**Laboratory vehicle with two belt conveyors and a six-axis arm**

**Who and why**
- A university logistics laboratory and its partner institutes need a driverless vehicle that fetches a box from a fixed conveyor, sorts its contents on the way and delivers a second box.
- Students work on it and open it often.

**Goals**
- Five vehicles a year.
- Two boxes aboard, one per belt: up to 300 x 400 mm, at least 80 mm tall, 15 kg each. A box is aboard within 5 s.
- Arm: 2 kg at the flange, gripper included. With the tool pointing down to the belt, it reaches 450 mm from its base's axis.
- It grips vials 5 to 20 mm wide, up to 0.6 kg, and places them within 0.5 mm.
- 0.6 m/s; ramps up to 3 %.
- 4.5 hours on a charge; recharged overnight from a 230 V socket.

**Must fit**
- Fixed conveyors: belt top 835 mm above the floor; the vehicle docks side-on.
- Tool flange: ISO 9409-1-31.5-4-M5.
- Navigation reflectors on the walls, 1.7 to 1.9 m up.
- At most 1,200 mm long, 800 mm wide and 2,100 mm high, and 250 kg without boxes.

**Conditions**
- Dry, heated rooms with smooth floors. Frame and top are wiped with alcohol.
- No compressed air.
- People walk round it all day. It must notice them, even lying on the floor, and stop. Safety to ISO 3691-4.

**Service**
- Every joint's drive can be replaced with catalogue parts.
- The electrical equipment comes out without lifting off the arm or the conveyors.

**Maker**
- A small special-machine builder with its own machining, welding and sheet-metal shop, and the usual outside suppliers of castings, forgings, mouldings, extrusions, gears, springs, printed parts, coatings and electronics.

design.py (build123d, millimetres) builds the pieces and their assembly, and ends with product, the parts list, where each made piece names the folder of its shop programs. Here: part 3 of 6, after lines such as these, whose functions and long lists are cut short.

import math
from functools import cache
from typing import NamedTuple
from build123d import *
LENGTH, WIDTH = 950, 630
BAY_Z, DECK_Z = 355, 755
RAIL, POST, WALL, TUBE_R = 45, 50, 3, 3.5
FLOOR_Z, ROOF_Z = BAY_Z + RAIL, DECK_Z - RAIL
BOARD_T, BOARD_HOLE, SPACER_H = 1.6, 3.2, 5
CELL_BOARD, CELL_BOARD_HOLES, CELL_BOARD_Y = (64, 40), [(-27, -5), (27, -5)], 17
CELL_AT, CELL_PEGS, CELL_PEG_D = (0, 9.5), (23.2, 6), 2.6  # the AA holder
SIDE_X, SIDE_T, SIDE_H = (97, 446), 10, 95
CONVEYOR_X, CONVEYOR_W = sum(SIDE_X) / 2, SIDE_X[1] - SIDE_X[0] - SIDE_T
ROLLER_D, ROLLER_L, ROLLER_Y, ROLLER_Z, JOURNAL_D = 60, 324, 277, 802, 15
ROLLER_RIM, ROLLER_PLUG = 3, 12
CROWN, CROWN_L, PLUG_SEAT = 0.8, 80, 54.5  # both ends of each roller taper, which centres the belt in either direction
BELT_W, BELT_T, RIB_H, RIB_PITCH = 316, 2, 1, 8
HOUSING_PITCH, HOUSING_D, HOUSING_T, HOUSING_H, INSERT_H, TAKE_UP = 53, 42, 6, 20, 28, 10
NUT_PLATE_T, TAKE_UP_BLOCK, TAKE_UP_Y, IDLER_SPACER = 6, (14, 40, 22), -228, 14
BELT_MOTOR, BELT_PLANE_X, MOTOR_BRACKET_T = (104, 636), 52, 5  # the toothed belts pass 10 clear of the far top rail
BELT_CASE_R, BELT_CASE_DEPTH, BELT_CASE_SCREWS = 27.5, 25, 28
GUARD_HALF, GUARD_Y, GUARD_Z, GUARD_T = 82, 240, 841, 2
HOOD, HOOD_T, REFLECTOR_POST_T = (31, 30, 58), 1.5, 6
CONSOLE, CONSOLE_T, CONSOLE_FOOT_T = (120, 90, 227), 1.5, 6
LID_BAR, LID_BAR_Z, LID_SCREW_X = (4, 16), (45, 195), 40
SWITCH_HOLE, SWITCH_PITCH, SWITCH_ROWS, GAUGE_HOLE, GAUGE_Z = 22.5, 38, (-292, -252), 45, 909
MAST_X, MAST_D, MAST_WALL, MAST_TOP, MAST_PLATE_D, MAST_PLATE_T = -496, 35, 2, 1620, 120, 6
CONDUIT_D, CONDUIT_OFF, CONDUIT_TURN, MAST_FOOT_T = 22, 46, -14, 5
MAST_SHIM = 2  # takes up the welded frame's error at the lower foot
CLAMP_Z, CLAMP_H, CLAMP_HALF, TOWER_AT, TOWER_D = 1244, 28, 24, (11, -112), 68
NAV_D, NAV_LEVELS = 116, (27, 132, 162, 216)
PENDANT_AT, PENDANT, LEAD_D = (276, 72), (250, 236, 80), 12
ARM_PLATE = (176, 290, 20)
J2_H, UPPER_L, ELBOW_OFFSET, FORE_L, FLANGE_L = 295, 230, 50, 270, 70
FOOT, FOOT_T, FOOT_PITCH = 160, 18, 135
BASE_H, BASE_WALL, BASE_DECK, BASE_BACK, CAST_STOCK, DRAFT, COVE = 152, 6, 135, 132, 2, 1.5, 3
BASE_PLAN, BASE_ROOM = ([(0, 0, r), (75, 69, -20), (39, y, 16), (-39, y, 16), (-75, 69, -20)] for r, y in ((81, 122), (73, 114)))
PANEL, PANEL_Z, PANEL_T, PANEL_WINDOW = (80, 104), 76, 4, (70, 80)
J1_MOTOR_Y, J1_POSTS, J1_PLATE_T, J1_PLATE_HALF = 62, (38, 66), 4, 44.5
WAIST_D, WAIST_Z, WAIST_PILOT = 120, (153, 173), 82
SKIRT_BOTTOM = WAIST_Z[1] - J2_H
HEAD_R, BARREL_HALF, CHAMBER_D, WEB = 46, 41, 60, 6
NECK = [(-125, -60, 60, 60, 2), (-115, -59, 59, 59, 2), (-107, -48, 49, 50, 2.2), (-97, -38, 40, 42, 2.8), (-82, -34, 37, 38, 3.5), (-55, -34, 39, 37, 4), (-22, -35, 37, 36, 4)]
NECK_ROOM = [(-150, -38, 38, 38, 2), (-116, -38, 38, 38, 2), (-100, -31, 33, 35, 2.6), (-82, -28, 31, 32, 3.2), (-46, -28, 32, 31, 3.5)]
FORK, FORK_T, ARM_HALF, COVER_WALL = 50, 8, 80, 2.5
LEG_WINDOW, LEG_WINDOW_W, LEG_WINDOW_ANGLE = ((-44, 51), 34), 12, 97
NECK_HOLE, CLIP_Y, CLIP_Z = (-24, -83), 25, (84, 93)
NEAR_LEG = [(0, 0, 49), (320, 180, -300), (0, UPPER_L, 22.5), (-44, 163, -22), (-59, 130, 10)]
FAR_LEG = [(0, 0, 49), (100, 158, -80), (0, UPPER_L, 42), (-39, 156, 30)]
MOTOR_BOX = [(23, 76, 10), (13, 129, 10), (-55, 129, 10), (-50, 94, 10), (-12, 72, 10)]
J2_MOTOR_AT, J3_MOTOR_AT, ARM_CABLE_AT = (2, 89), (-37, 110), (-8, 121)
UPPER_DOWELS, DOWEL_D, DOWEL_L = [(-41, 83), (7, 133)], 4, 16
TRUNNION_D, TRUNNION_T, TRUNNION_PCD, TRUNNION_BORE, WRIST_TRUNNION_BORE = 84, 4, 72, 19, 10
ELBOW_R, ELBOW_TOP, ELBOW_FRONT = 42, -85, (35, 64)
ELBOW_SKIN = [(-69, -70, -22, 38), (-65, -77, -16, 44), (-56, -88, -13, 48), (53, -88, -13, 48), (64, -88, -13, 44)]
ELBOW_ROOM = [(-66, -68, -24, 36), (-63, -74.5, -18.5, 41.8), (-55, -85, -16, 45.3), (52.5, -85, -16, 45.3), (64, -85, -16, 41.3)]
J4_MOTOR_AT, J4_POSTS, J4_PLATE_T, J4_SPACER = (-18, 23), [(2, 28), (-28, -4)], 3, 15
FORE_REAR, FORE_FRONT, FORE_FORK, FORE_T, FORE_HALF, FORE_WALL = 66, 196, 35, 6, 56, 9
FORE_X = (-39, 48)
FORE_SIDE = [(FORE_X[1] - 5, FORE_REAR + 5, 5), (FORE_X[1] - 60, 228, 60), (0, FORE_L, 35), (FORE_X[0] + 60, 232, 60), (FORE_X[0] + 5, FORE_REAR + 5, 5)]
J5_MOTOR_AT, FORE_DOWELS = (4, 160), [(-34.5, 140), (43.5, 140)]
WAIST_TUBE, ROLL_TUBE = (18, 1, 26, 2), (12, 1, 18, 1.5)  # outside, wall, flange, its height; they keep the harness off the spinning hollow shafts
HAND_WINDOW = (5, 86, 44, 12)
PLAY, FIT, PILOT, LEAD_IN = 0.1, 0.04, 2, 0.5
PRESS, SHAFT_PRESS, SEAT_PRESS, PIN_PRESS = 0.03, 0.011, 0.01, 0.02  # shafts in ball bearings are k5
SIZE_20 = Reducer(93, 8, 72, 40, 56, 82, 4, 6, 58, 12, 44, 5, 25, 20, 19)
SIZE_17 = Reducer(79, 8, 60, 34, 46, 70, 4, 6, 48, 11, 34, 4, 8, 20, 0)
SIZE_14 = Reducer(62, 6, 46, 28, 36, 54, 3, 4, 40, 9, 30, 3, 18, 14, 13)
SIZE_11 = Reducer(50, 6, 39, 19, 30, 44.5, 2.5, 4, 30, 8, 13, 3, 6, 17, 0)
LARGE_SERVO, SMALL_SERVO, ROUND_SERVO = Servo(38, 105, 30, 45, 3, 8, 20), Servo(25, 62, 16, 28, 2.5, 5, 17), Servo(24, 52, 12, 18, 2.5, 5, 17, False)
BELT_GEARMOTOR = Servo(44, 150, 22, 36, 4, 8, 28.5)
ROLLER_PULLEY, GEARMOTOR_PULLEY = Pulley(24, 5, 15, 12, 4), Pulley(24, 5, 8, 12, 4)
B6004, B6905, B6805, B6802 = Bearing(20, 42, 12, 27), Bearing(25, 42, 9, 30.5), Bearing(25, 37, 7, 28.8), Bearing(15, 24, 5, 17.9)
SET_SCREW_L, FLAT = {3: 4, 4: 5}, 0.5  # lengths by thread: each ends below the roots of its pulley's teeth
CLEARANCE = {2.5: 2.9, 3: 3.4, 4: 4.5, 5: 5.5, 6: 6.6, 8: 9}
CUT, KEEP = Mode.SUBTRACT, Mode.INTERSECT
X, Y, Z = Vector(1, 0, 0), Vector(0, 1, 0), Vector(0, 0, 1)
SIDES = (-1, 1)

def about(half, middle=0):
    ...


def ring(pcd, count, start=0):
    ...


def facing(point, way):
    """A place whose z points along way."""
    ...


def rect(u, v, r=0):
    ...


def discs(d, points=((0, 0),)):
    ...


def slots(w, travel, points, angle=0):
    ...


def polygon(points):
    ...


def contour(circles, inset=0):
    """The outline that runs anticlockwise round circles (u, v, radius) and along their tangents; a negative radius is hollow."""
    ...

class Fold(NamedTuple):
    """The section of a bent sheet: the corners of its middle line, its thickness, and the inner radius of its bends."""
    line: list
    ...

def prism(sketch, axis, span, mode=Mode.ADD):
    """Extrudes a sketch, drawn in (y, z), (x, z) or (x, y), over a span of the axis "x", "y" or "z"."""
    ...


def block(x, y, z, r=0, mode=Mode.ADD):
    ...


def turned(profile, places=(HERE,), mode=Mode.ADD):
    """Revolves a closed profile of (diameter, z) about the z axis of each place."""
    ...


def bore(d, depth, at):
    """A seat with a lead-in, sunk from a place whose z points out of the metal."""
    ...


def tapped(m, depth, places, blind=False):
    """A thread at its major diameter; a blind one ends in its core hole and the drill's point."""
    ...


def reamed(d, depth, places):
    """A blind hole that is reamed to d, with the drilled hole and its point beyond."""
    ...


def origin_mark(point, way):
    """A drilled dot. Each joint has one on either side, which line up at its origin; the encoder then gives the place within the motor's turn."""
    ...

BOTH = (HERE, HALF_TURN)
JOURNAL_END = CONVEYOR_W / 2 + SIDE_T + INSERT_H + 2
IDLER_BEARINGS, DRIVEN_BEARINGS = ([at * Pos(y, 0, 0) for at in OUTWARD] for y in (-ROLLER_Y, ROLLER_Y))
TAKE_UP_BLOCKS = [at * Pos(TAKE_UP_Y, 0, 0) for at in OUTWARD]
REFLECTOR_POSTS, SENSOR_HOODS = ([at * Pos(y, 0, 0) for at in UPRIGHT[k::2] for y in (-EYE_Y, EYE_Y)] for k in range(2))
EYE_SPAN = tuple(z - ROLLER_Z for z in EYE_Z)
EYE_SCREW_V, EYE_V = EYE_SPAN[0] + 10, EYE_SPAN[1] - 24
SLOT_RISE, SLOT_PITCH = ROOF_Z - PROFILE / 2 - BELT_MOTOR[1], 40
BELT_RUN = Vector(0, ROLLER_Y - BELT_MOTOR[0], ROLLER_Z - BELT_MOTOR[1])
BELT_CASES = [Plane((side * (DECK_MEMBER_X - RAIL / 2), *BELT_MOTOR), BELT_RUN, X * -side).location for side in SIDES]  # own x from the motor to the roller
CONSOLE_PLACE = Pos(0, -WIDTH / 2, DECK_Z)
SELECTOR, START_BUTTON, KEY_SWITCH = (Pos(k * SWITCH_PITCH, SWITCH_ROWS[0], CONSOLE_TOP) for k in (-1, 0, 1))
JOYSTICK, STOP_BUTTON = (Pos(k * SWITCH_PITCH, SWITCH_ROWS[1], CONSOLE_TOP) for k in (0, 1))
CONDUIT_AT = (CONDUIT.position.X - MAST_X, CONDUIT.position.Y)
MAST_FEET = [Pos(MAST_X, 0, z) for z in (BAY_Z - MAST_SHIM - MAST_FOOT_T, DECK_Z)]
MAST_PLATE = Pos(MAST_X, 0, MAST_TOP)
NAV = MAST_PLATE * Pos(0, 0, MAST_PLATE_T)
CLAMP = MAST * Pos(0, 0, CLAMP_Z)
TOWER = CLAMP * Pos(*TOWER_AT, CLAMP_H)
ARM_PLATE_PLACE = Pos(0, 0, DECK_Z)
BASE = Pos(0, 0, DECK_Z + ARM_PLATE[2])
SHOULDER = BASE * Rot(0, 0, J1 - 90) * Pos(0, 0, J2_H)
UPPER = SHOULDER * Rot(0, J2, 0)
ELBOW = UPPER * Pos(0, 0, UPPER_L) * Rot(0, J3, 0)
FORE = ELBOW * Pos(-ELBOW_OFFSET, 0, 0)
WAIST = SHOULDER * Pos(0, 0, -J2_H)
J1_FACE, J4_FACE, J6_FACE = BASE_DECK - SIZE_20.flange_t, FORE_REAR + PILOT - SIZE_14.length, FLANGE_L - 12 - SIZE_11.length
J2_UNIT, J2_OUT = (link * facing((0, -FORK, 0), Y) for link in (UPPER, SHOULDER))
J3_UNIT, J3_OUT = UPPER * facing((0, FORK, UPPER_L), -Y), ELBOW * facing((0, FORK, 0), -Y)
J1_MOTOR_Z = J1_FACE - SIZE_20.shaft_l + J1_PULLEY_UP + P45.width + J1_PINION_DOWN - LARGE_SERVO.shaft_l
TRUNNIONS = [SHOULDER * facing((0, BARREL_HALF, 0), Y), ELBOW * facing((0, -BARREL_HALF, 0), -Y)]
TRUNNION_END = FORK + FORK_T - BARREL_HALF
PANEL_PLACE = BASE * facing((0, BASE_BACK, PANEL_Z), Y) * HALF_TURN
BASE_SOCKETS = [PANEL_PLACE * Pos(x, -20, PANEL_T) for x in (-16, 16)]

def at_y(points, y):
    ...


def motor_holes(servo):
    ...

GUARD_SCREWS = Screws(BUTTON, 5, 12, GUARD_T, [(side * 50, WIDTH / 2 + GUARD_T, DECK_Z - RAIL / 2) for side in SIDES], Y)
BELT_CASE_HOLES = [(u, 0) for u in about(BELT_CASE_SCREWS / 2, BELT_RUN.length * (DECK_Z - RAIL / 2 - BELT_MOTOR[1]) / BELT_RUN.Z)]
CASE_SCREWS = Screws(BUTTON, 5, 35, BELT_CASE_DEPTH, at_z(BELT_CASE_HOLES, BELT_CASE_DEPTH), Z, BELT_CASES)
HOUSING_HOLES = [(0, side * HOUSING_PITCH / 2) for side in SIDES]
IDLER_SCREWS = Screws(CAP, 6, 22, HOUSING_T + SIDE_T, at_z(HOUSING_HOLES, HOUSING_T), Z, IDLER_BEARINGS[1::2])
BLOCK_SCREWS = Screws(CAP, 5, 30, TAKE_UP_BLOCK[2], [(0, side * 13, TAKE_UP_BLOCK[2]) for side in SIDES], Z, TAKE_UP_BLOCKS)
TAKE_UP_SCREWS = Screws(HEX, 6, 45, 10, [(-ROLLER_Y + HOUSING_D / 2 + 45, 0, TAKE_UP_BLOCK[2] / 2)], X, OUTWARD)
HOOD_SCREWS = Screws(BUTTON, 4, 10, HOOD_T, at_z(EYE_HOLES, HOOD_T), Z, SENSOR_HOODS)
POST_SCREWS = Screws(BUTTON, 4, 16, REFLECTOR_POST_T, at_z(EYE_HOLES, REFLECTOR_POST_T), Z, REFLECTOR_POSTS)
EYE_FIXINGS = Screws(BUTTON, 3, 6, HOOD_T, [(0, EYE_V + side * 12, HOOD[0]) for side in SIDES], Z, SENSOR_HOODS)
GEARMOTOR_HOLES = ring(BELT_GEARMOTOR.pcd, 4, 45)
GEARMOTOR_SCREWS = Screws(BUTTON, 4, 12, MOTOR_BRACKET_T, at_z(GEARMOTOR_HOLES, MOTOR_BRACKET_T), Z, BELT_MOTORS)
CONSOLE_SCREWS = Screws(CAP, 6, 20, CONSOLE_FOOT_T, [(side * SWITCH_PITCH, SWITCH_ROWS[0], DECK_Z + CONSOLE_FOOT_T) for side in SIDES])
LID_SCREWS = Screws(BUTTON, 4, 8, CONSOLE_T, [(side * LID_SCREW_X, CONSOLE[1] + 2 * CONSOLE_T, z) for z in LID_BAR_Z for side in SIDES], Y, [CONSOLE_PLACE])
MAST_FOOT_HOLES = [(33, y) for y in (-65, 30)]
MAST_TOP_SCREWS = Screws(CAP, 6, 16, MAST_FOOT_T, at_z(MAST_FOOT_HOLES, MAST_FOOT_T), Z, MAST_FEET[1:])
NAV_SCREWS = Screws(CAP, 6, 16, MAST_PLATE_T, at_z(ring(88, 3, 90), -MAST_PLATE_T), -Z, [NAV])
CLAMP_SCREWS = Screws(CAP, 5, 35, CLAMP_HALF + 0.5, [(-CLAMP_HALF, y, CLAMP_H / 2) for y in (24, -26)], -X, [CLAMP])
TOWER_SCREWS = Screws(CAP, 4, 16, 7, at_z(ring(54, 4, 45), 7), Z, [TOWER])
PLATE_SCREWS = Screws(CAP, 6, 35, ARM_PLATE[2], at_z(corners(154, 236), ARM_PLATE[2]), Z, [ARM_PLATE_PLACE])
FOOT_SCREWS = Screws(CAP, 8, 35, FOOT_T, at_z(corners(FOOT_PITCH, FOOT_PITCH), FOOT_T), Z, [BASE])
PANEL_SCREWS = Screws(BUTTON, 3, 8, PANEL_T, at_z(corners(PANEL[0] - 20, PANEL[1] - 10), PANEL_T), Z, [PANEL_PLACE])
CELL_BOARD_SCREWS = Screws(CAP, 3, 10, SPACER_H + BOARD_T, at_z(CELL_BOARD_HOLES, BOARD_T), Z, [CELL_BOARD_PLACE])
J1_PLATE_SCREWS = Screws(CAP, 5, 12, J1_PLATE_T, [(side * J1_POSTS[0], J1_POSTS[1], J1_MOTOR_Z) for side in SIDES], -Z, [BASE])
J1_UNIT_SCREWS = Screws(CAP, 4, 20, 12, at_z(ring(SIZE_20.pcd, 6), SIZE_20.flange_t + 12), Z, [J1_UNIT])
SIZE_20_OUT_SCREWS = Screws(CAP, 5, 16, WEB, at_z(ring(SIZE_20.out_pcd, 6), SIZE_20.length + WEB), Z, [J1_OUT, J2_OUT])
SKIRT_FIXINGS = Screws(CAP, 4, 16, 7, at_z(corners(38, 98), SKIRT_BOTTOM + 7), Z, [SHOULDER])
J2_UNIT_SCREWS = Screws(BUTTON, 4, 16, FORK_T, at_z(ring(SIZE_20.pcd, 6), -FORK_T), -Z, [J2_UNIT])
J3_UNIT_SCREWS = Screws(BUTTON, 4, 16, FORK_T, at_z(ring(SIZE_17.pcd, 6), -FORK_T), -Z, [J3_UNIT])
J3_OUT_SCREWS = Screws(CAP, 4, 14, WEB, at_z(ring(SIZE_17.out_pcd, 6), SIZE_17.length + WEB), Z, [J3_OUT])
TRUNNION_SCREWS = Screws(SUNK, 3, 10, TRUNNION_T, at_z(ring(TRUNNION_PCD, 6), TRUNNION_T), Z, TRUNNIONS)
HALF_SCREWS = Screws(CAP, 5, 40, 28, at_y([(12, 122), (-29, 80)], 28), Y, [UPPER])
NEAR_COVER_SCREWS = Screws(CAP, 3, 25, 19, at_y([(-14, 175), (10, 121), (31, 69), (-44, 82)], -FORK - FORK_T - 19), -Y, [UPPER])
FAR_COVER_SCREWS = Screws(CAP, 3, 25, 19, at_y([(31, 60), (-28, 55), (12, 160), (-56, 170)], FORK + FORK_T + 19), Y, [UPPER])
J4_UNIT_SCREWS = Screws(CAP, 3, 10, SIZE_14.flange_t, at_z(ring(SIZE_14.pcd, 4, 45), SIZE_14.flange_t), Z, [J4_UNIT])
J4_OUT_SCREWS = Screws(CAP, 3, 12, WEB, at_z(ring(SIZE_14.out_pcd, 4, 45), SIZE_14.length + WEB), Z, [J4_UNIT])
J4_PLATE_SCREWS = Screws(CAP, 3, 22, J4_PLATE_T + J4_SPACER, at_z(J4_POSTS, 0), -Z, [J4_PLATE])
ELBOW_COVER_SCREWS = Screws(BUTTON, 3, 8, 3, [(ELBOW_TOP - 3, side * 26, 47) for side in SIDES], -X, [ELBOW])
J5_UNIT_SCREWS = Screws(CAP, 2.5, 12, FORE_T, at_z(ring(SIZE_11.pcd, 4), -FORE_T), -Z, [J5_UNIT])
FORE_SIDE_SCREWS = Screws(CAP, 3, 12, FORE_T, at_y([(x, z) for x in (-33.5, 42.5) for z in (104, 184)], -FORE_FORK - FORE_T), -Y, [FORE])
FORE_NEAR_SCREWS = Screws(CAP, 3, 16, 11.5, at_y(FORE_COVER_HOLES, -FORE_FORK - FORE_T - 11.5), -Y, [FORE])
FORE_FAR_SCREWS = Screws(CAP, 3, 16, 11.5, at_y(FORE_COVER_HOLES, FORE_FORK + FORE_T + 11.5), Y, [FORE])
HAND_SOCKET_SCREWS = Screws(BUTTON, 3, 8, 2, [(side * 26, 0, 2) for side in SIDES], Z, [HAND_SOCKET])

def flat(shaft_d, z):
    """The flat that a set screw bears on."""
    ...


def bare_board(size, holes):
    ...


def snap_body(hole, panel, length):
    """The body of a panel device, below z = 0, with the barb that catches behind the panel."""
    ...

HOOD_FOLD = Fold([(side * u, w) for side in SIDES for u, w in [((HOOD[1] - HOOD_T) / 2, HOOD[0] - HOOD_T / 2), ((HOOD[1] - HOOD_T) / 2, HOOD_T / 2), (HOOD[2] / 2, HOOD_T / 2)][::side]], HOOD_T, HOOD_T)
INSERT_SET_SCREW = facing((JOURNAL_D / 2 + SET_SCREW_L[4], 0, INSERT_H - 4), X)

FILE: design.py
def roller_end(end):
    face, rim, plug, d = ROLLER_L / 2, ROLLER_D - CROWN, PLUG_SEAT - FIT, JOURNAL_D - FIT
    inside = face - ROLLER_RIM - ROLLER_PLUG
    turned([(0, inside), (plug - 2, inside), (plug, inside + 1), (plug, face - ROLLER_RIM), (rim, face - ROLLER_RIM), (rim, face - 0.5), (rim - 1, face), (d, face), (d, end - 1), (d - 2, end), (0, end)])


@cache
def make_roller_end():
    with BuildPart() as part:
        roller_end(JOURNAL_END)
    return part.part


@cache
def make_roller_drive_end():
    end = CONVEYOR_X - BELT_PLANE_X + ROLLER_PULLEY.width / 2 + 1
    with BuildPart() as part:
        roller_end(end)
        flat(JOURNAL_D, (end - ROLLER_PULLEY.width - 1, end))
    return part.part


@cache
def make_conveyor_belt():
    r, run = ROLLER_D / 2, 2 * ROLLER_Y
    loop = [(-ROLLER_Y, 0, r), (ROLLER_Y, 0, r)]
    rib = polygon([(-2, r + 1), (2, r + 1), (1, r + BELT_T + RIB_H), (-1, r + BELT_T + RIB_H)])
    count, round_end = round(run / RIB_PITCH), round(math.pi * r / RIB_PITCH)
    half = [Pos(run * k / count - ROLLER_Y, 0) for k in range(count)] + [Pos(ROLLER_Y, 0) * Rot(0, 0, -180 * k / round_end) for k in range(round_end)]
    with BuildPart() as belt:
        prism(Sketch() + contour(loop, -BELT_T) + [turn * at * rib for turn in BOTH for at in half] - contour(loop), "x", about(BELT_W / 2))
    return belt.part


@cache
def make_bearing_housing():
    with BuildPart() as housing:
        prism(contour([(0, -HOUSING_PITCH / 2, 8), (0, 0, HOUSING_D / 2 + 1), (0, HOUSING_PITCH / 2, 8), (0, 0, HOUSING_D / 2 + 1)]), "z", (0, HOUSING_T))
        turned([(0, 0), (HOUSING_D, 0), (HOUSING_D, HOUSING_H - 5), (HOUSING_D - 8, HOUSING_H), (0, HOUSING_H)])
        prism(discs(26.1) + discs(CLEARANCE[6], HOUSING_HOLES), "z", (0, HOUSING_H), CUT)
    return housing.part


@cache
def make_bearing_insert():
    with BuildPart() as insert:
        prism(discs(26) - discs(JOURNAL_D), "z", (3, INSERT_H))
        tapped(4, 13, [facing((13, 0, INSERT_SET_SCREW.position.Z), X)])
    return insert.part


@cache
def make_nut_plate():
    with BuildPart() as plate:
        prism(contour([(0, -HOUSING_PITCH / 2, 9), (0, 0, 16), (0, HOUSING_PITCH / 2, 9), (0, 0, 16)]) - discs(JOURNAL_D + 3), "z", (-SIDE_T - NUT_PLATE_T, -SIDE_T))
        IDLER_SCREWS.tap(plate, IDLER_BEARINGS[1], NUT_PLATE_T)
    return plate.part


@cache
def make_take_up_block():
    l, h, t = TAKE_UP_BLOCK
    with BuildPart() as part:
        block(about(l / 2), about(h / 2), (0, t), 2)
        BLOCK_SCREWS.clear(part, TAKE_UP_BLOCKS[0])
        TAKE_UP_SCREWS.tap(part, TAKE_UP_BLOCKS[0], l)
    return part.part


@cache
def make_sensor_hood():
    with BuildPart() as hood:
        prism(HOOD_FOLD.section(), "y", EYE_SPAN)
        for screws in (HOOD_SCREWS, EYE_FIXINGS):
            screws.clear(hood, SENSOR_HOODS[0])
    return hood.part


@cache
def make_light_barrier():
    back = HOOD[0] - HOOD_T
    with BuildPart() as eye:
        block(about(8), about(20, EYE_V), (back - 24, back), 2)
        prism(discs(10, [(0, EYE_V + 8)]), "z", (back - 26, back))
        tapped(3, EYE_FIXINGS.depth, EYE_FIXINGS.seats(SENSOR_HOODS[0], eye.part, HOOD_T))
    return eye.part


@cache
def make_reflector_post():
    with BuildPart() as post:
        prism(rect(about(HOOD[2] / 2), about(10, EYE_SCREW_V), 3) + rect(about(HOOD[1] / 2), (EYE_SCREW_V, EYE_SPAN[1] + 3), 3), "z", (0, REFLECTOR_POST_T))
        POST_SCREWS.clear(post, REFLECTOR_POSTS[0])
    return post.part


@cache
def make_reflector():
    with BuildPart() as reflector:
        block(about(13), about(22, EYE_V + 2), (-3, 0), 2)
    return reflector.part


@cache
def make_motor_bracket():
    with BuildPart() as bracket:
        outline = contour([(0, 0, 25), (SLOT_PITCH / 2, SLOT_RISE, 11), (-SLOT_PITCH / 2, SLOT_RISE, 11)])
        holes = discs(BELT_GEARMOTOR.pilot_d + 0.3) + discs(CLEARANCE[4], GEARMOTOR_HOLES) + discs(CLEARANCE[6], [(side * SLOT_PITCH / 2, SLOT_RISE) for side in SIDES])
        prism(outline - holes, "z", about(MOTOR_BRACKET_T / 2))
    return bracket.part


GUARD_FOLD = Fold([(GUARD_Y, GUARD_Z - GUARD_T / 2), ((WIDTH + GUARD_T) / 2, GUARD_Z - GUARD_T / 2), ((WIDTH + GUARD_T) / 2, ROOF_Z + 8)], GUARD_T, GUARD_T)


def make_drive_guard():
    """Closes the gap between the conveyors over the driven rollers' ends."""
    with BuildPart() as guard:
        prism(GUARD_FOLD.section(), "x", about(GUARD_HALF))
        GUARD_SCREWS.clear(guard)
    return guard.part


@cache
def make_belt_case():
    """Shuts in a toothed belt with both its pulleys; its open side lies against the deck member, the motor's bracket and the bearing."""
    outline = [(-3, 0, BELT_CASE_R), (BELT_RUN.length, 0, BELT_CASE_R)]
    with BuildPart() as case:
        prism(contour(outline), "z", (0, BELT_CASE_DEPTH))
        fillet(case.faces().sort_by(Axis.Z)[-1].edges(), COVER_WALL)
        prism(contour(outline, COVER_WALL) - discs(12, BELT_CASE_HOLES), "z", (0, BELT_CASE_DEPTH - COVER_WALL), CUT)
        CASE_SCREWS.clear(case, BELT_CASES[0])
    return case.part


@cache
def make_belt_gearmotor():
    size = BELT_GEARMOTOR
    with BuildPart() as motor:
        turned([(size.shaft_d + 0.1, PILOT), (size.pilot_d, PILOT), (size.pilot_d, 0), (size.side, 0), (size.side, -52), (size.side - 2, -53), (size.side - 2, -size.length), (0, -size.length), (0, -20), (size.shaft_d + 0.1, -20)])
        tapped(4, GEARMOTOR_SCREWS.depth, [Pos(*at) for at in GEARMOTOR_HOLES])
    return motor.part


@cache
def make_belt_gearmotor_shaft():
    size = BELT_GEARMOTOR
    with BuildPart() as shaft:
        prism(discs(size.shaft_d), "z", (-19.9, size.shaft_l))
        flat(size.shaft_d, (size.shaft_l - 14, size.shaft_l))
    return shaft.part


# ================================================================ console, mast, pendant
CONSOLE_FOLD = Fold([(side * (CONSOLE[0] - CONSOLE_T) / 2, y) for side, y in ((-1, CONSOLE[1]), (-1, CONSOLE_T / 2), (1, CONSOLE_T / 2), (1, CONSOLE[1]))], CONSOLE_T, CONSOLE_T)
LID_FOLD = Fold([(0, CONSOLE[2] - CONSOLE_T / 2), (CONSOLE[1] + CONSOLE_T / 2 + CONSOLE_T, CONSOLE[2] - CONSOLE_T / 2), (CONSOLE[1] + CONSOLE_T / 2 + CONSOLE_T, 0)], CONSOLE_T, CONSOLE_T)


def make_console_shell():
    with BuildPart() as shell:
        prism(CONSOLE_FOLD.section(), "z", (0, CONSOLE[2] - CONSOLE_T))
        prism(discs(GAUGE_HOLE, [(0, GAUGE_Z - DECK_Z)]), "y", (0, CONSOLE_T), CUT)
    return shell.part


def make_console_lid():
    """Top and back; it lifts off with its switches, which opens the way to the console's own screws."""
    holes = [(at.position.X, at.position.Y + WIDTH / 2) for at in (SELECTOR, START_BUTTON, KEY_SWITCH, JOYSTICK, STOP_BUTTON)]
    with BuildPart() as lid:
        prism(LID_FOLD.section(), "x", about(CONSOLE[0] / 2))
        prism(discs(SWITCH_HOLE, holes), "z", (CONSOLE[2] - CONSOLE_T, CONSOLE[2]), CUT)
        LID_SCREWS.clear(lid, CONSOLE_PLACE)
    return lid.part


LID_BARS = [CONSOLE_PLACE * facing((0, CONSOLE[1] + CONSOLE_T, z), -Y) for z in LID_BAR_Z]


@cache
def make_lid_bar():
    t, h = LID_BAR
    with BuildPart() as bar:
        block(about(CONSOLE[0] / 2 - CONSOLE_T), about(h / 2), (0, t))
        LID_SCREWS.tap(bar, LID_BARS[0], t)
    return bar.part


def make_console_foot():
    with BuildPart() as foot:
        block(about(CONSOLE[0] / 2 - CONSOLE_T), (CONSOLE_T, RAIL), (0, CONSOLE_FOOT_T), 3)
        CONSOLE_SCREWS.clear(foot, CONSOLE_PLACE)
    return foot.part

def make_gauge():
    with BuildPart() as gauge:
        turned([(0, 0), (52, 0), (52, 3), (48, 5), (44, 3), (0, 3)])
        block((-13, -7), about(12), (2, 3), mode=CUT)
        block((-1, 14), (-4, 10), (2, 3), mode=CUT)
        snap_body(GAUGE_HOLE, CONSOLE_T, 36)
    return gauge.part


def make_selector():
    with BuildPart() as switch:
        block(about(15), about(15), (0, 5), 3)
        prism(discs(24), "z", (5, 11))
        prism(slots(8, 18, [(0, 0)], 130), "z", (11, 22))
        snap_body(SWITCH_HOLE, CONSOLE_T, 42)
    return switch.part


def make_start_button():
    with BuildPart() as button:
        turned([(0, 0), (29, 0), (29, 8), (26, 10), (23, 10), (23, 14), (0, 15)])
        snap_body(SWITCH_HOLE, CONSOLE_T, 42)
    return button.part


def make_key_switch():
    with BuildPart() as switch:
        turned([(0, 0), (29, 0), (29, 10), (26, 12), (26, 24), (0, 24)])
        prism(rect(about(4), (24, 32)) + rect(about(11), (30, 52), 4), "y", about(1.5))
        snap_body(SWITCH_HOLE, CONSOLE_T, 42)
    return switch.part


def make_joystick():
    with BuildPart() as stick:
        turned([(0, 0), (29, 0), (29, 6), (22, 9), (18, 18), (12, 26), (8, 36), (4, 38), (4, 52), (8, 54), (8, 66), (5, 68), (0, 68)])
        snap_body(SWITCH_HOLE, CONSOLE_T, 42)
    return stick.part


def make_stop_button():
    with BuildPart() as button:
        turned([(0, 0), (28, 0), (28, 9), (18, 11), (18, 20), (30, 22), (30, 29), (22, 34), (0, 35)])
        snap_body(SWITCH_HOLE, CONSOLE_T, 42)
    return button.part


MAST_L = MAST_TOP - BAY_Z + MAST_SHIM + MAST_FOOT_T
MAST_INLET_Z, MAST_WAY_D = 1545, 16


def make_mast():
    with BuildPart() as mast:
        prism(discs(MAST_D) - discs(MAST_D - 2 * MAST_WALL), "z", (MAST_TOP - MAST_L, MAST_TOP))
        prism(discs(MAST_WAY_D, [(0, MAST_INLET_Z)]), "x", (0, MAST_D), CUT)
    return mast.part


def make_conduit():
    with BuildPart() as conduit:
        prism(discs(CONDUIT_D) - discs(CONDUIT_D - 2 * MAST_WALL), "z", (MAST_TOP - MAST_L, MAST_TOP))
        prism(discs(10, [(0, CLAMP_Z - 16)]), "y", (-CONDUIT_D, 0), CUT)
    return conduit.part


def make_tube_bush(d, opening, length=10):
    # keeps the leads off the edge of a bore
    inside = d - 2 * MAST_WALL
    with BuildPart() as bush:
        turned([(opening + 1, -2), (d, -2), (d, 0), (inside, 0), (inside + 0.6, 1), (inside + 0.6, length - 2), (inside - 1, length), (opening, length), (opening, -1.5)])
    return bush.part


@cache
def make_mast_foot():
    near, far = MAST_FOOT_HOLES
    with BuildPart() as foot:
        prism(contour([(*near, 9), (*far, 9), (0, 0, MAST_D / 2 + 8), (*CONDUIT_AT, CONDUIT_D / 2 + 8)]), "z", (0, MAST_FOOT_T))
        prism(discs(MAST_D + 0.3) + discs(CONDUIT_D + 0.3, [CONDUIT_AT]), "z", (0, MAST_FOOT_T), CUT)
        MAST_TOP_SCREWS.clear(foot, MAST_FEET[1])
    return foot.part


NAV_WAY = (42, 8)


def make_mast_plate():
    with BuildPart() as plate:
        prism(discs(MAST_PLATE_D) - discs(18, [NAV_WAY]) - discs(8.5, [(0, 0), CONDUIT_AT]), "z", (0, MAST_PLATE_T))
        NAV_SCREWS.clear(plate, MAST_PLATE)
    return plate.part


def clamp_half(side):
    """Half of the clamp round both tubes; the halves stand 1 apart, so that the screws draw them tight."""
    return rect((side * 0.5, side * CLAMP_HALF), (-CONDUIT_OFF - 18, 32), 4) - discs(MAST_D) - discs(CONDUIT_D, [(0, -CONDUIT_OFF)])


def make_tower_bracket():
    x, y = TOWER_AT
    shelf = contour([(x, y, TOWER_D / 2 + 3), (CLAMP_HALF + 20, y + 48, -20), (CLAMP_HALF - 4, -CONDUIT_OFF - 16, 4), (4.5, -CONDUIT_OFF - 16, 4), (-5.5, y + 42.5, -6)])
    with BuildPart() as bracket:
        prism(clamp_half(1) + shelf - discs(16, [TOWER_AT]), "z", (0, CLAMP_H))
        for screws in (CLAMP_SCREWS, TOWER_SCREWS):
            screws.tap(bracket, CLAMP)
    return bracket.part


def make_tower_clamp():
    with BuildPart() as clamp:
        prism(clamp_half(-1) & rect((-CLAMP_HALF, 0), (-CONDUIT_OFF - 16, 32), 4), "z", (0, CLAMP_H))
        CLAMP_SCREWS.clear(clamp, CLAMP)
    return clamp.part


def make_tower_base():
    with BuildPart() as base:
        turned([(16, 0), (TOWER_D + 2, 0), (TOWER_D + 2, 7), (40, 7), (30, 16), (25, 22), (25, 98), (44, 100), (58, 112), (TOWER_D - 2, 135), (TOWER_D, 160), (TOWER_D, 196), (0, 196), (0, 150), (16, 150)])
        TOWER_SCREWS.clear(base, TOWER)
    return base.part


@cache
def make_tower_lamp():
    with BuildPart() as lamp:
        turned([(0, 0), (TOWER_D - 2, 0), (TOWER_D, 2), (TOWER_D, 47), (TOWER_D - 2, 49), (0, 49)])
    return lamp.part


def make_tower_cap():
    with BuildPart() as cap:
        turned([(0, 0), (TOWER_D, 0), (TOWER_D, 3), (TOWER_D - 10, 6), (0, 7)])
    return cap.part


def nav_section():
    r = NAV_D / 2
    return contour([(0, 0, r), (10 - r, r - 14, 6), (10 - r, 14 - r, 6)])


def make_nav_base():
    r = NAV_D / 2
    with BuildPart() as base:
        prism(nav_section(), "z", (0, NAV_LEVELS[0]))
        block((-r - 3, 4 - r), about(r - 14), (0, NAV_LEVELS[2]))
        prism(discs(9, [(0, 14)]), "y", (-r - 2, 0))
        tapped(6, NAV_SCREWS.depth, NAV_SCREWS.seats(NAV, base.part, MAST_PLATE_T))
    return base.part


def make_nav_housing():
    with BuildPart() as housing:
        prism(nav_section() & rect((4 - NAV_D / 2, NAV_D), about(NAV_D)), "z", NAV_LEVELS[:2])
    return housing.part


def make_nav_head():
    _, low, rim, top = NAV_LEVELS
    with BuildPart() as head:
        turned([(0, low), (NAV_D - 14, low), (NAV_D - 18, rim - 16), (NAV_D - 8, rim - 10), (NAV_D - 8, rim - 4), (76, rim), (68, rim + 6), (62, top - 10), (56, top - 3), (42, top), (0, top)])
    return head.part


PENDANT_SCREEN = ((-64, 62), (-62, 62))


def make_pendant():
    w, l, h = PENDANT
    with BuildPart() as pendant:
        block(about(w / 2), about(l / 2), (h - 46, h), 92)
        fillet(pendant.edges().group_by(Axis.Z)[-1], 20)
        fillet(pendant.edges().group_by(Axis.Z)[0], 22)
        block(about(75), about(70), (0, h - 40), 40)
        block(*PENDANT_SCREEN, (h - 4, h), 3, CUT)
        prism(discs(15, [(x, y) for x in (-84, 82) for y in (-36, -12, 12, 36)] + [(x, -80) for x in (-36, -12, 12, 36)]), "z", (h - 2, h + 1.5))
        prism(discs(18, [(-44, 80), (-4, 82)]), "z", (h - 2, h + 6))
    return pendant.part


def make_pendant_screen():
    with BuildPart() as screen:
        block(*PENDANT_SCREEN, (PENDANT[2] - 4, PENDANT[2] - 3), 3)
    return screen.part


def make_pendant_stop():
    with BuildPart() as button:
        turned([(0, 0), (20, 0), (20, 6), (30, 8), (30, 20), (24, 24), (0, 24)])
    return button.part


def make_pendant_lead():
    turns = [(141, 6), (130, 6), (119, 6), (140, 17), (129, 16.5), (135, 26.5), (124, 26)]
    with BuildPart() as lead:
        revolve(Plane.XZ * discs(LEAD_D, turns), Axis.Z)
    return lead.part


# ================================================================ arm: bought drives, all of them
def flange_holes(size):
    return [facing((u, v, 0), -Z) for u, v in ring(size.pcd, size.bolts)]


def output_holes(size):
    return [Pos(u, v, size.length) for u, v in ring(size.out_pcd, size.bolts, 45 * (size.bolts == 4))]


@cache
def make_circular_spline(size):
    """The reducer's housing: tapped and plain holes take turns round its flange."""
    inside, neck = size.out_d + 0.2, size.shaft_d + 0.2
    with BuildPart() as housing:
        turned([(neck, -3), (size.pilot_d - FIT, -3), (size.pilot_d - FIT, 0), (size.flange_d - FIT, 0), (size.flange_d - FIT, size.flange_t), (size.body_d - FIT, size.flange_t), (size.body_d - FIT, size.length - 3), (inside, size.length - 3), (inside, 2), (neck, 2)])
        tapped(size.m, size.flange_t, flange_holes(size))
        prism(discs(CLEARANCE[size.m], ring(size.pcd, size.bolts, 180 / size.bolts)), "z", (0, size.flange_t), CUT)
    return housing.part


@cache
def make_flexspline(size):
    outside, floor = size.out_d - FIT, size.length - size.out_t
    with BuildPart() as cup:
        turned([(size.bore, size.length), (outside, size.length), (outside, 2.1), (outside - 2, 2.1), (outside - 2, floor), (size.bore, floor)])
        tapped(size.out_m, size.out_t - 0.5, output_holes(size))
    return cup.part


@cache
def make_wave_generator(size, motor=None):
    """Its shaft has a flat for a pulley's set screw; or its hub has a D-bore for the flatted shaft of a motor."""
    cam, end = size.out_d - 2.2, size.length - size.out_t - 0.2
    with BuildPart() as generator:
        turned([(size.bore, -size.shaft_l), (size.shaft_d, -size.shaft_l), (size.shaft_d, 2.1), (cam, 2.1), (cam, 8), (size.shaft_d, 8), (size.shaft_d, end), (size.bore, end)])
        if motor:
            prism(discs(motor.shaft_d + 0.02) & rect((-motor.shaft_d, motor.shaft_d / 2 - FLAT + 0.01), about(motor.shaft_d)), "z", (-size.shaft_l, end), CUT)
        else:
            flat(size.shaft_d, (-size.shaft_l, -4))
    return generator.part


def servo_section(size, less=0):
    half, corner = size.side / 2 - less, size.side / 12
    if not size.square:
        return discs(2 * half)
    return polygon([(i * (half - corner * (k == 0)), j * (half - corner * (k == 1))) for i, j, order in ((1, 1, (1, 0)), (-1, 1, (0, 1)), (-1, -1, (1, 0)), (1, -1, (0, 1))) for k in order])


@cache
def make_stator(size):
    rotor, back = size.side / 2, -0.6 * size.length
    with BuildPart() as stator:
        prism(servo_section(size), "z", (back, 0))
        prism(discs(size.pilot_d), "z", (0, PILOT))
        prism(discs(size.shaft_d + 0.1), "z", (back, PILOT), CUT)
        prism(discs(rotor + 0.6), "z", (back + 5.9, -9.9), CUT)
        tapped(size.m, 8, [Pos(*at) for at in motor_holes(size)])
    return stator.part


@cache
def make_rotor(size):
    with BuildPart() as rotor:
        prism(discs(size.shaft_d), "z", (5 - size.length, size.shaft_l))
        prism(discs(size.side / 2), "z", (6 - 0.6 * size.length, -10))
        flat(size.shaft_d, (size.shaft_l - 13, size.shaft_l))
    return rotor.part


@cache
def make_brake(size):
    with BuildPart() as brake:
        prism(servo_section(size, 0.5) - discs(size.shaft_d + 0.2), "z", (-0.82 * size.length, -0.6 * size.length))
    return brake.part


@cache
def make_encoder(size):
    with BuildPart() as encoder:
        prism(discs(size.side - 2), "z", (-size.length, -0.82 * size.length))
        prism(discs(size.shaft_d + 0.2), "z", (4 - size.length, 0), CUT)
    return encoder.part


# ================================================================ arm: base and shoulder, sand cast
def make_arm_plate():
    w, l, t = ARM_PLATE
    with BuildPart() as plate:
        block(about(w / 2), about(l / 2), (0, t), 10)
        PLATE_SCREWS.clear(plate, ARM_PLATE_PLACE)
        FOOT_SCREWS.tap(plate, ARM_PLATE_PLACE, t)
    return plate.part


def drafted(circles, z, inset=0):
    """A prism that narrows upward by the draft."""
    slope = math.tan(math.radians(DRAFT))
    return Solid.make_loft([Pos(0, 0, h) * contour(circles, inset + slope * (h + CAST_STOCK)).wire() for h in z], ruled=True)


@cache
def base_skin():
    top = FOOT_T + CAST_STOCK
    with BuildPart() as foot:
        add(drafted(BASE_PLAN, (top - 1, top + 2 * COVE)))
        block(about(2 * FOOT), about(2 * FOOT), (-CAST_STOCK, top))
        fillet(foot.faces().filter_by(Plane.XY).sort_by(Axis.Z)[1].inner_wires()[0].edges(), COVE)
        add(drafted([(u, v, 12) for u, v in ring((FOOT - 24) * math.sqrt(2), 4, 45)], (-CAST_STOCK, top + COVE + 1)), mode=KEEP)
    with BuildPart() as skin:
        add(drafted(BASE_PLAN, (-CAST_STOCK, BASE_H + CAST_STOCK)))
        fillet(skin.edges().group_by(Axis.Z)[-1], 8)
        add(foot.part)
    return skin.part


@cache
def base_core():
    """The motor's room, less the two posts for its plate."""
    foot = J1_MOTOR_Z + J1_PLATE_T - CAST_STOCK
    with BuildPart() as core:
        add(drafted(BASE_ROOM, (-CAST_STOCK, BASE_DECK - CAST_STOCK), BASE_WALL))
        fillet(core.edges().group_by(Axis.Z)[-1], 4)
        turned([(0, foot), (20, foot), (24, BASE_DECK), (0, BASE_DECK)], [Pos(side * J1_POSTS[0], J1_POSTS[1], 0) for side in SIDES], CUT)
    return core.part


def make_base():
    with BuildPart() as base:
        add(base_skin())
        add(base_core(), mode=CUT)
        block(about(FOOT), (-FOOT, BASE_BACK), (0, BASE_H), mode=KEEP)
        prism(discs(SIZE_20.flange_d + 3), "z", (BASE_DECK - 5, BASE_DECK), CUT)
        prism(discs(24, [(side * J1_POSTS[0], J1_POSTS[1]) for side in SIDES]) & rect(about(J1_PLATE_HALF), about(FOOT)), "z", (J1_MOTOR_Z, J1_MOTOR_Z + J1_PLATE_T), CUT)
        bore(SIZE_20.body_d, BASE_H - BASE_DECK, Pos(0, 0, BASE_H))
        prism(rect(about(PANEL_WINDOW[0] / 2), about(PANEL_WINDOW[1] / 2, PANEL_Z), 6.5), "y", (BASE_BACK - 20, BASE_BACK), CUT)
        J1_UNIT_SCREWS.clear(base, BASE, 6)
        FOOT_SCREWS.clear(base, BASE, 3)
        origin_mark((0, -WAIST_D / 2 - 4, BASE_H), Z)
        for screws in (PANEL_SCREWS, J1_PLATE_SCREWS):
            screws.tap(base, BASE)
    return base.part


def motor_slots(size, at, angle, travel=2):
    """Slots for the motor's pilot and screws, along the belt, which set its tension."""
    return slots(size.pilot_d + 0.3, travel, [at], angle) + slots(CLEARANCE[size.m], travel, [(at[0] + u, at[1] + v) for u, v in motor_holes(size)], angle)


def motor_seat(size, at):
    return discs(size.pilot_d + 0.3, [at]) + discs(CLEARANCE[size.m], [(at[0] + u, at[1] + v) for u, v in motor_holes(size)])


def make_waist_motor_plate():
    """It slides on its posts to set the belt; a key reaches both screws through the connector panel's window."""
    x, y = J1_POSTS[0], J1_POSTS[1] - J1_MOTOR_Y
    with BuildPart() as plate:
        outline = contour([(x, y - 1.5, 6.4), (x, y + 1.5, 6.4), (16, 17, 7), (-16, 17, 7), (-x, y + 1.5, 6.4), (-x, y - 1.5, 6.4), (-16, -17, 7), (16, -17, 7)])
        prism(outline - motor_seat(LARGE_SERVO, (0, 0)) - slots(CLEARANCE[J1_PLATE_SCREWS.m], 3, [(side * x, y) for side in SIDES], 90), "z", (0, J1_PLATE_T))
    return plate.part


SOCKET_HOLE = 22


def make_connector_panel():
    with BuildPart() as panel:
        block(about(PANEL[0] / 2), about(PANEL[1] / 2), (0, PANEL_T), 4)
        prism(discs(SOCKET_HOLE, [tuple((PANEL_PLACE.inverse() * at).position)[:2] for at in BASE_SOCKETS]), "z", (0, PANEL_T), CUT)
        PANEL_SCREWS.clear(panel, PANEL_PLACE)
        CELL_BOARD_SCREWS.tap(panel, PANEL_PLACE, PANEL_T)
    return panel.part


@cache
def make_base_connector():
    with BuildPart() as connector:
        turned([(0, 0), (29, 0), (29, 3), (24, 3), (24, 8), (28, 8), (28, 20), (23, 22), (20, 34), (0, 34)])
        snap_body(SOCKET_HOLE, PANEL_T, 18)
    return connector.part


def make_cell_board():
    with BuildPart() as board:
        add(bare_board(CELL_BOARD, CELL_BOARD_HOLES))
        prism(discs(CELL_PEG_D, [(CELL_AT[0] + side * CELL_PEGS[0], CELL_AT[1] - side * CELL_PEGS[1]) for side in SIDES]), "z", (0, BOARD_T), CUT)
    return board.part


def output_seat(size, at):
    """The pilot for a reducer's output; at is the reducer's place in the piece."""
    bore(size.out_d, PILOT, at * facing((0, 0, size.length - PILOT), -Z))


def make_waist_plate():
    low, high = WAIST_Z
    well, roof = SIZE_20.body_d + 2, J1_FACE + SIZE_20.length - PILOT
    with BuildPart() as plate:
        turned([(well, low), (WAIST_D - 2, low), (WAIST_D, low + 1), (WAIST_D, high), (WAIST_PILOT - FIT, high), (WAIST_PILOT - FIT, high + PILOT - 0.5), (WAIST_PILOT - 1 - FIT, high + PILOT), (WAIST_PILOT - 22, high + PILOT), (WAIST_PILOT - 22, high), (SIZE_20.bore, high), (SIZE_20.bore, roof), (well, roof)])
        output_seat(SIZE_20, Pos(0, 0, J1_FACE))
        SIZE_20_OUT_SCREWS.clear(plate, WAIST)
        SKIRT_FIXINGS.tap(plate, WAIST)
        origin_mark((WAIST_D / 2, 0, (low + high) / 2), X)
    return plate.part


def cable_tube(size, unit, face, past):
    """Its flange and press seat hold it in the link's web, and a spigot centres it in the reducer's output; face: the reducer's input face; past: beyond its shaft."""
    (d, wall, flange_d, flange_t), seat, spigot = size, unit.bore + PRESS, unit.bore - FIT
    inside, low, web = d - 2 * wall, face - unit.shaft_l - past, face + unit.length
    top, neck = web + WEB + flange_t, web - unit.out_t
    with BuildPart() as tube:
        turned([(inside + 0.6, low), (d - 0.4, low), (d, low + 0.2), (d, neck), (spigot, neck + 1), (spigot, web), (seat, web + 0.5), (seat, web + WEB), (flange_d, web + WEB), (flange_d, top - 0.3), (flange_d - 0.6, top),
                (inside + 2, top), (inside, top - 1), (inside, low + 0.3)])
    return tube.part


def make_waist_tube():
    return cable_tube(WAIST_TUBE, SIZE_20, J1_FACE, 2)


def make_roll_tube():
    return cable_tube(ROLL_TUBE, SIZE_14, J4_FACE, 0.5)


def neck_section(z, back, front, half, n):
    """A rounded oblong across the neck; both halves lean in from the parting at y = 0 by the draft."""
    middle, reach, lean, edges = (back + front) / 2, (front - back) / 2, half * math.tan(math.radians(DRAFT + 0.5)), []
    for side in SIDES:
        points = []
        for k in range(13):
            u, v = math.cos(k * math.pi / 12), math.sin(k * math.pi / 12)
            scale = (abs(u) ** n + abs(v) ** n) ** (-1 / n)
            points.append(Vector(middle + (reach - lean * v * scale) * u * scale, side * half * v * scale * (0 < k < 12), z))
        edges.append(Edge.make_spline(points, [Vector(-lean, side * half).normalized(), Vector(-lean, -side * half).normalized()]))
    return Wire(edges)


def neck(rows, count=22):
    """A smooth loft through the rows, sampled at even steps along its outline."""
    steps = [math.hypot(b[0] - a[0], b[3] - a[3]) for a, b in zip(rows, rows[1:])]
    fine = []
    for i in range(count):
        s, k = i * sum(steps) / (count - 1), 0
        while k < len(steps) - 1 and s > steps[k]:
            s, k = s - steps[k], k + 1
        fine.append([u + (v - u) * s / steps[k] for u, v in zip(rows[k], rows[k + 1])])
    eased = [fine[0], *([(u + 2 * v + w) / 4 for u, v, w in zip(*three)] for three in zip(fine, fine[1:], fine[2:])), fine[-1]]
    return Solid.make_loft([neck_section(*row) for row in eased])


@cache
def shoulder_skin():
    half = BARREL_HALF + CAST_STOCK
    with BuildPart() as skin:
        turned([(0, -half), (2 * HEAD_R - 7, -half), (2 * HEAD_R - 2.4, 3 - half), (2 * HEAD_R, 0), (2 * HEAD_R - 2.4, half - 3), (2 * HEAD_R - 7, half), (0, half)], [facing((0, 0, 0), Y)])
        add(neck(NECK))
        fillet(skin.edges().filter_by(GeomType.BSPLINE).filter_by(lambda edge: edge.bounding_box().min.Z > -HEAD_R - COVE), COVE)
    return skin.part


@cache
def shoulder_core():
    """The cable room, with a print through the foot and one through the far side."""
    with BuildPart() as core:
        add(neck(NECK_ROOM, 12))
        prism(discs(CHAMBER_D - 2 * CAST_STOCK - 1), "y", (0, BARREL_HALF + 30))
        block(about(17), (5, 27), (-54, -14), 5)
    return core.part


def barrel_seats(size, at):
    """The well for a reducer at one end of a barrel and the cable chamber at the other, with a web between."""
    near, far = FORK - BARREL_HALF, FORK + BARREL_HALF
    turned([(0, near), (size.body_d + 2, near), (size.body_d + 2, size.length - PILOT), (0, size.length - PILOT)], [at], CUT)
    output_seat(size, at)
    bore(CHAMBER_D, far - size.length - WEB, at * Pos(0, 0, far))


def make_shoulder():
    with BuildPart() as shoulder:
        add(shoulder_skin())
        add(shoulder_core(), mode=CUT)
        block(about(WAIST_D), about(WAIST_D), (SKIRT_BOTTOM - 10, SKIRT_BOTTOM), mode=CUT)
        for side in SIDES:
            prism(discs(2 * HEAD_R), "y", (side * BARREL_HALF, side * (BARREL_HALF + 5)), CUT)
        bore(WAIST_PILOT, PILOT + 0.5, facing((0, 0, SKIRT_BOTTOM), -Z))
        barrel_seats(SIZE_20, SHOULDER.inverse() * J2_OUT)
        SIZE_20_OUT_SCREWS.clear(shoulder, SHOULDER)
        SKIRT_FIXINGS.clear(shoulder, SHOULDER, 18)
        TRUNNION_SCREWS.tap(shoulder, SHOULDER)
        prism(discs(3.5, [NECK_HOLE]), "y", (-WAIST_D, 0), CUT)
        origin_mark((HEAD_R - 1, 5 - BARREL_HALF, 0), X)
    return shoulder.part


def trunnion(flange_d, pilot_d, inside, end, bearing):
    """A hollow stub that carries a bearing and lets the harness through."""
    seat, pilot = end - bearing.width, pilot_d - FIT
    turned([(inside + 2, -PILOT), (pilot - 1, -PILOT), (pilot, 0.5 - PILOT), (pilot, 0), (flange_d, 0), (flange_d, TRUNNION_T - 0.5), (flange_d - 1, TRUNNION_T), (bearing.inner_d - 0.3, TRUNNION_T), (bearing.inner_d - 0.3, seat),
            (bearing.bore + SHAFT_PRESS, seat), (bearing.bore + SHAFT_PRESS, end - 0.5), (bearing.bore - 1, end), (inside + 1, end), (inside, end - 0.5), (inside, 1 - PILOT)])


@cache
def make_trunnion():
    with BuildPart() as part:
        trunnion(TRUNNION_D, CHAMBER_D, TRUNNION_BORE, TRUNNION_END, B6805)
        TRUNNION_SCREWS.clear(part, TRUNNIONS[0])
    return part.part


# ================================================================ arm: upper arm, elbow, forearm, wrist
# at five a year these are milled and printed
def bearing_seat(size, at, wall):
    bore(size.seat, size.width, at)
    turned([(0, 0), (size.outside - 3, 0), (size.outside - 3, -wall), (0, -wall)], [at], CUT)


def slope(a, b):
    return math.degrees(math.atan2(b[1] - a[1], b[0] - a[0]))


def upper_half(side, leg):
    """A leg of the fork with half of the motor box; side: -1 near, 1 far. The motor that is screwed to the other leg goes in, is plugged and comes out by a window under this leg's cover."""
    outer, room = side * (FORK + FORK_T), LARGE_SERVO.side / 2 + 1.5
    prism(contour(leg), "y", (side * FORK, outer))
    prism(contour(MOTOR_BOX), "y", (0, side * FORK))
    pockets = [rect(about(room, x), about(room, z), 6.5) for x, z in (J2_MOTOR_AT, J3_MOTOR_AT)] + [rect((-34, 1), (91, 130.5), 6.5)]
    prism(Sketch() + pockets, "y", (0, side * FORK), CUT)
    prism(pockets[side < 0], "y", (side * FORK, outer), CUT)
    prism(discs(12, [ARM_CABLE_AT]), "y", (0, outer), CUT)
    dowel_holes(UPPER_DOWELS, 0, side, DOWEL_L / 2 + (side > 0), PIN_PRESS * (side < 0))


def dowel_holes(points, y, side, depth, press):
    reamed(DOWEL_D - press, depth, [facing(at, Y * -side) for at in at_y(points, y)])


def make_upper_arm_near():
    outer = -FORK - FORK_T
    with BuildPart() as half:
        upper_half(-1, NEAR_LEG)
        bore(SIZE_20.pilot_d, FORK_T, facing((0, -FORK, 0), Y))
        bearing_seat(B6805, facing((0, outer, UPPER_L), -Y), FORK_T)
        prism(motor_slots(LARGE_SERVO, J2_MOTOR_AT, slope((0, 0), J2_MOTOR_AT)), "y", (-FORK, outer), CUT)
        J2_UNIT_SCREWS.clear(half, UPPER)
        HALF_SCREWS.tap(half, UPPER)
        NEAR_COVER_SCREWS.tap(half, UPPER)
        origin_mark((NEAR_LEG[0][2], -FORK - FORK_T / 2, 0), X)
    return half.part


def make_upper_arm_far():
    outer = FORK + FORK_T
    with BuildPart() as half:
        upper_half(1, FAR_LEG)
        bore(SIZE_17.pilot_d, FORK_T, facing((0, FORK, UPPER_L), -Y))
        bearing_seat(B6805, facing((0, outer, 0), Y), FORK_T)
        prism(motor_slots(LARGE_SERVO, J3_MOTOR_AT, slope(J3_MOTOR_AT, (0, UPPER_L))), "y", (FORK, outer), CUT)
        prism(leg_window(), "y", (FORK, outer), CUT)
        J3_UNIT_SCREWS.clear(half, UPPER)
        HALF_SCREWS.clear(half, UPPER, outer - HALF_SCREWS.grip)
        FAR_COVER_SCREWS.tap(half, UPPER)
        origin_mark((FAR_LEG[2][2], FORK + FORK_T / 2, UPPER_L), X)
    return half.part


def leg_window(more=0):
    return slots(LEG_WINDOW_W + more, LEG_WINDOW[1], LEG_WINDOW[:1], LEG_WINDOW_ANGLE)


def make_window_plug():
    with BuildPart() as plug:
        prism(leg_window(0.4) - leg_window(-4), "y", (FORK, FORK + FORK_T - 2))
        prism(leg_window(4), "y", (FORK - 1, FORK))
    return plug.part


def side_cover(outline, y, edge, screws, at, window=None):
    """A dished cover from the link's face y[0] out to y[1], with a sunk boss for each screw."""
    side = math.copysign(1, y[1])
    with BuildPart() as room:
        prism(contour(outline, COVER_WALL), "y", (y[0], y[1] - side * COVER_WALL))
        fillet(room.faces().sort_by(Axis.Y)[-int(side > 0)].edges(), edge - COVER_WALL)
        prism(discs(9, [tuple((at.inverse() * seat).position)[::2] for seat in screws]), "y", y, CUT)
    with BuildPart() as cover:
        prism(contour(outline), "y", y)
        fillet(cover.faces().sort_by(Axis.Y)[-int(side > 0)].edges(), edge)
        add(room.part, mode=CUT)
        screws.clear(cover, at, 4)
        if window:
            prism(window, "y", y, CUT)
    return cover.part


def make_upper_cover_near():
    return side_cover(NEAR_LEG, (-FORK - FORK_T, -ARM_HALF), 5, NEAR_COVER_SCREWS, UPPER)


def make_upper_cover_far():
    return side_cover(FAR_LEG, (FORK + FORK_T, ARM_HALF), 5, FAR_COVER_SCREWS, UPPER)


ELBOW_WAY = (-2, 4, 14)


def make_elbow():
    back, front = ELBOW_FRONT
    side_view = contour([(0, 0, ELBOW_R), (10, 52, -10), (-1, front - 1, 1), (ELBOW_TOP + 1, front - 1, 1), (ELBOW_TOP + 1, back + 1, 1), (-43.5, back - 8.5, -8.5)])
    axis = Pos(-ELBOW_OFFSET, 0, 0)
    with BuildPart() as elbow:
        prism(side_view, "y", about(BARREL_HALF))
        prism(rect((ELBOW_TOP, 2 * ELBOW_R), about(BARREL_HALF), 8.5), "z", (-ELBOW_R, front), KEEP)
        barrel_seats(SIZE_17, ELBOW.inverse() * J3_OUT)
        bore(SIZE_14.flange_d + 3, front - J4_FACE, axis * Pos(0, 0, front))
        bore(SIZE_14.pilot_d, SIZE_14.shaft_l + 2, axis * Pos(0, 0, J4_FACE))
        prism(discs(ELBOW_WAY[2], [ELBOW_WAY[:2]]), "x", (-ELBOW_R, 0), CUT)
        J3_OUT_SCREWS.clear(elbow, ELBOW)
        for screws in (TRUNNION_SCREWS, ELBOW_COVER_SCREWS):
            screws.tap(elbow, ELBOW)
        tapped(J4_UNIT_SCREWS.m, J4_FACE - back + 1, J4_UNIT_SCREWS.seats(ELBOW, elbow.part, J4_UNIT_SCREWS.grip), blind=True)
        J4_PLATE_SCREWS.tap(elbow, ELBOW, J4_FACE - back)
        origin_mark((ELBOW_R, BARREL_HALF - 11, 0), X)
        origin_mark((0, 0, front - 6), X)
    return elbow.part


def make_roll_motor_plate():
    """It slides on its spacers to set the belt; the screws face the open back of the elbow."""
    (x, y), (a, b) = J4_MOTOR_AT, J4_POSTS
    with BuildPart() as plate:
        prism(contour([(*a, 5), (x + 10, y + 10, 5.5), (x - 8, y + 8, 7), (*b, 5)]) - motor_seat(SMALL_SERVO, J4_MOTOR_AT), "z", (0, J4_PLATE_T))
        prism(slots(CLEARANCE[J4_PLATE_SCREWS.m], 1.5, J4_POSTS, slope((0, 0), J4_MOTOR_AT)), "z", (0, J4_PLATE_T), CUT)
    return plate.part


def elbow_loft(rows, r):
    return Solid.make_loft([Pos(0, 0, z) * contour([(under - 2.4, 2.4 - half, 2.4), (under - 2.4, half - 2.4, 2.4), (top + r, half - r, r), (top + r, r - half, r)]).wire() for z, top, under, half in rows], ruled=True)


def make_elbow_cover():
    with BuildPart() as cover:
        add(elbow_loft(ELBOW_SKIN, 11))
        add(elbow_loft(ELBOW_ROOM, 8.2), mode=CUT)
        (z0, _, _, half0), (z1, _, _, half1) = ELBOW_ROOM[-2:]
        prism(polygon([(side * y, z) for side in SIDES for y, z in [(half0, -47), (half0, z0), (half1, z1)][::side]]), "x", (-25, 0), CUT)
        prism(discs(SIZE_17.flange_d + 3), "y", (0, FORK), CUT)
        prism(discs(B6805.inner_d + 3), "y", (-FORK, 0), CUT)
        ELBOW_COVER_SCREWS.clear(cover, ELBOW)
    return cover.part


def make_forearm():
    outer, wall = FORE_FORK + FORE_T, FORE_REAR + PILOT + WEB
    with BuildPart() as forearm:
        prism(contour(FORE_SIDE), "y", (-FORE_FORK, outer))
        prism(rect(about(FORE_L), (FORE_FRONT, 2 * FORE_L)), "y", about(FORE_FORK), CUT)
        prism(rect((FORE_X[0] + FORE_WALL, FORE_X[1] - FORE_WALL), (wall, FORE_FRONT - 5), 8.5), "y", about(FORE_FORK), CUT)
        prism(rect(about(15), about(10, FORE_FRONT)), "y", (-FORE_FORK, 15), CUT)  # the driver's way to the screws of the roll unit
        output_seat(SIZE_14, Pos(0, 0, J4_FACE))
        prism(discs(SIZE_14.bore), "z", (FORE_REAR, wall), CUT)
        bore(SIZE_11.pilot_d, FORE_T, facing((0, FORE_FORK, FORE_L), -Y))
        prism(mirror(motor_slots(SMALL_SERVO, (J5_MOTOR_AT[0], -J5_MOTOR_AT[1]), -slope(J5_MOTOR_AT, (0, FORE_L))), Plane.XZ, Mode.PRIVATE), "y", (FORE_FORK, outer), CUT)
        dowel_holes(FORE_DOWELS, -FORE_FORK, 1, DOWEL_L - FORE_T, PIN_PRESS)
        for screws in (J4_OUT_SCREWS, J5_UNIT_SCREWS):
            screws.clear(forearm, FORE)
        for screws in (FORE_SIDE_SCREWS, FORE_FAR_SCREWS):
            screws.tap(forearm, FORE)
        tapped(4, 5, [facing((FORE_X[0], CLIP_Y, z), -X) for z in CLIP_Z], blind=True)  # for a cable clip
        origin_mark((FORE_X[1], 0, wall + 2), X)
        origin_mark((0, FORE_FORK + FORE_T / 2, FORE_L + FORE_SIDE[2][2]), Z)
    return forearm.part


FORE_WAY, FORE_WAY_D = (0, 128), 10


def make_forearm_side():
    y = (-FORE_FORK - FORE_T, -FORE_FORK)
    with BuildPart() as plate:
        prism(contour(FORE_SIDE) - discs(DOWEL_D, FORE_DOWELS) - discs(FORE_WAY_D, [FORE_WAY, HAND_WINDOW[:2]]), "y", y)
        bearing_seat(B6802, facing((0, y[0], FORE_L), -Y), FORE_T)
        FORE_SIDE_SCREWS.clear(plate, FORE)
        for screws in (FORE_NEAR_SCREWS, HAND_SOCKET_SCREWS):
            screws.tap(plate, FORE, FORE_T)
    return plate.part

def make_forearm_cover_near():
    x, z, l, w = HAND_WINDOW
    return side_cover(FORE_SIDE, (-FORE_FORK - FORE_T, -FORE_HALF), 4, FORE_NEAR_SCREWS, FORE, slots(w, l - w, [(x, z)]))
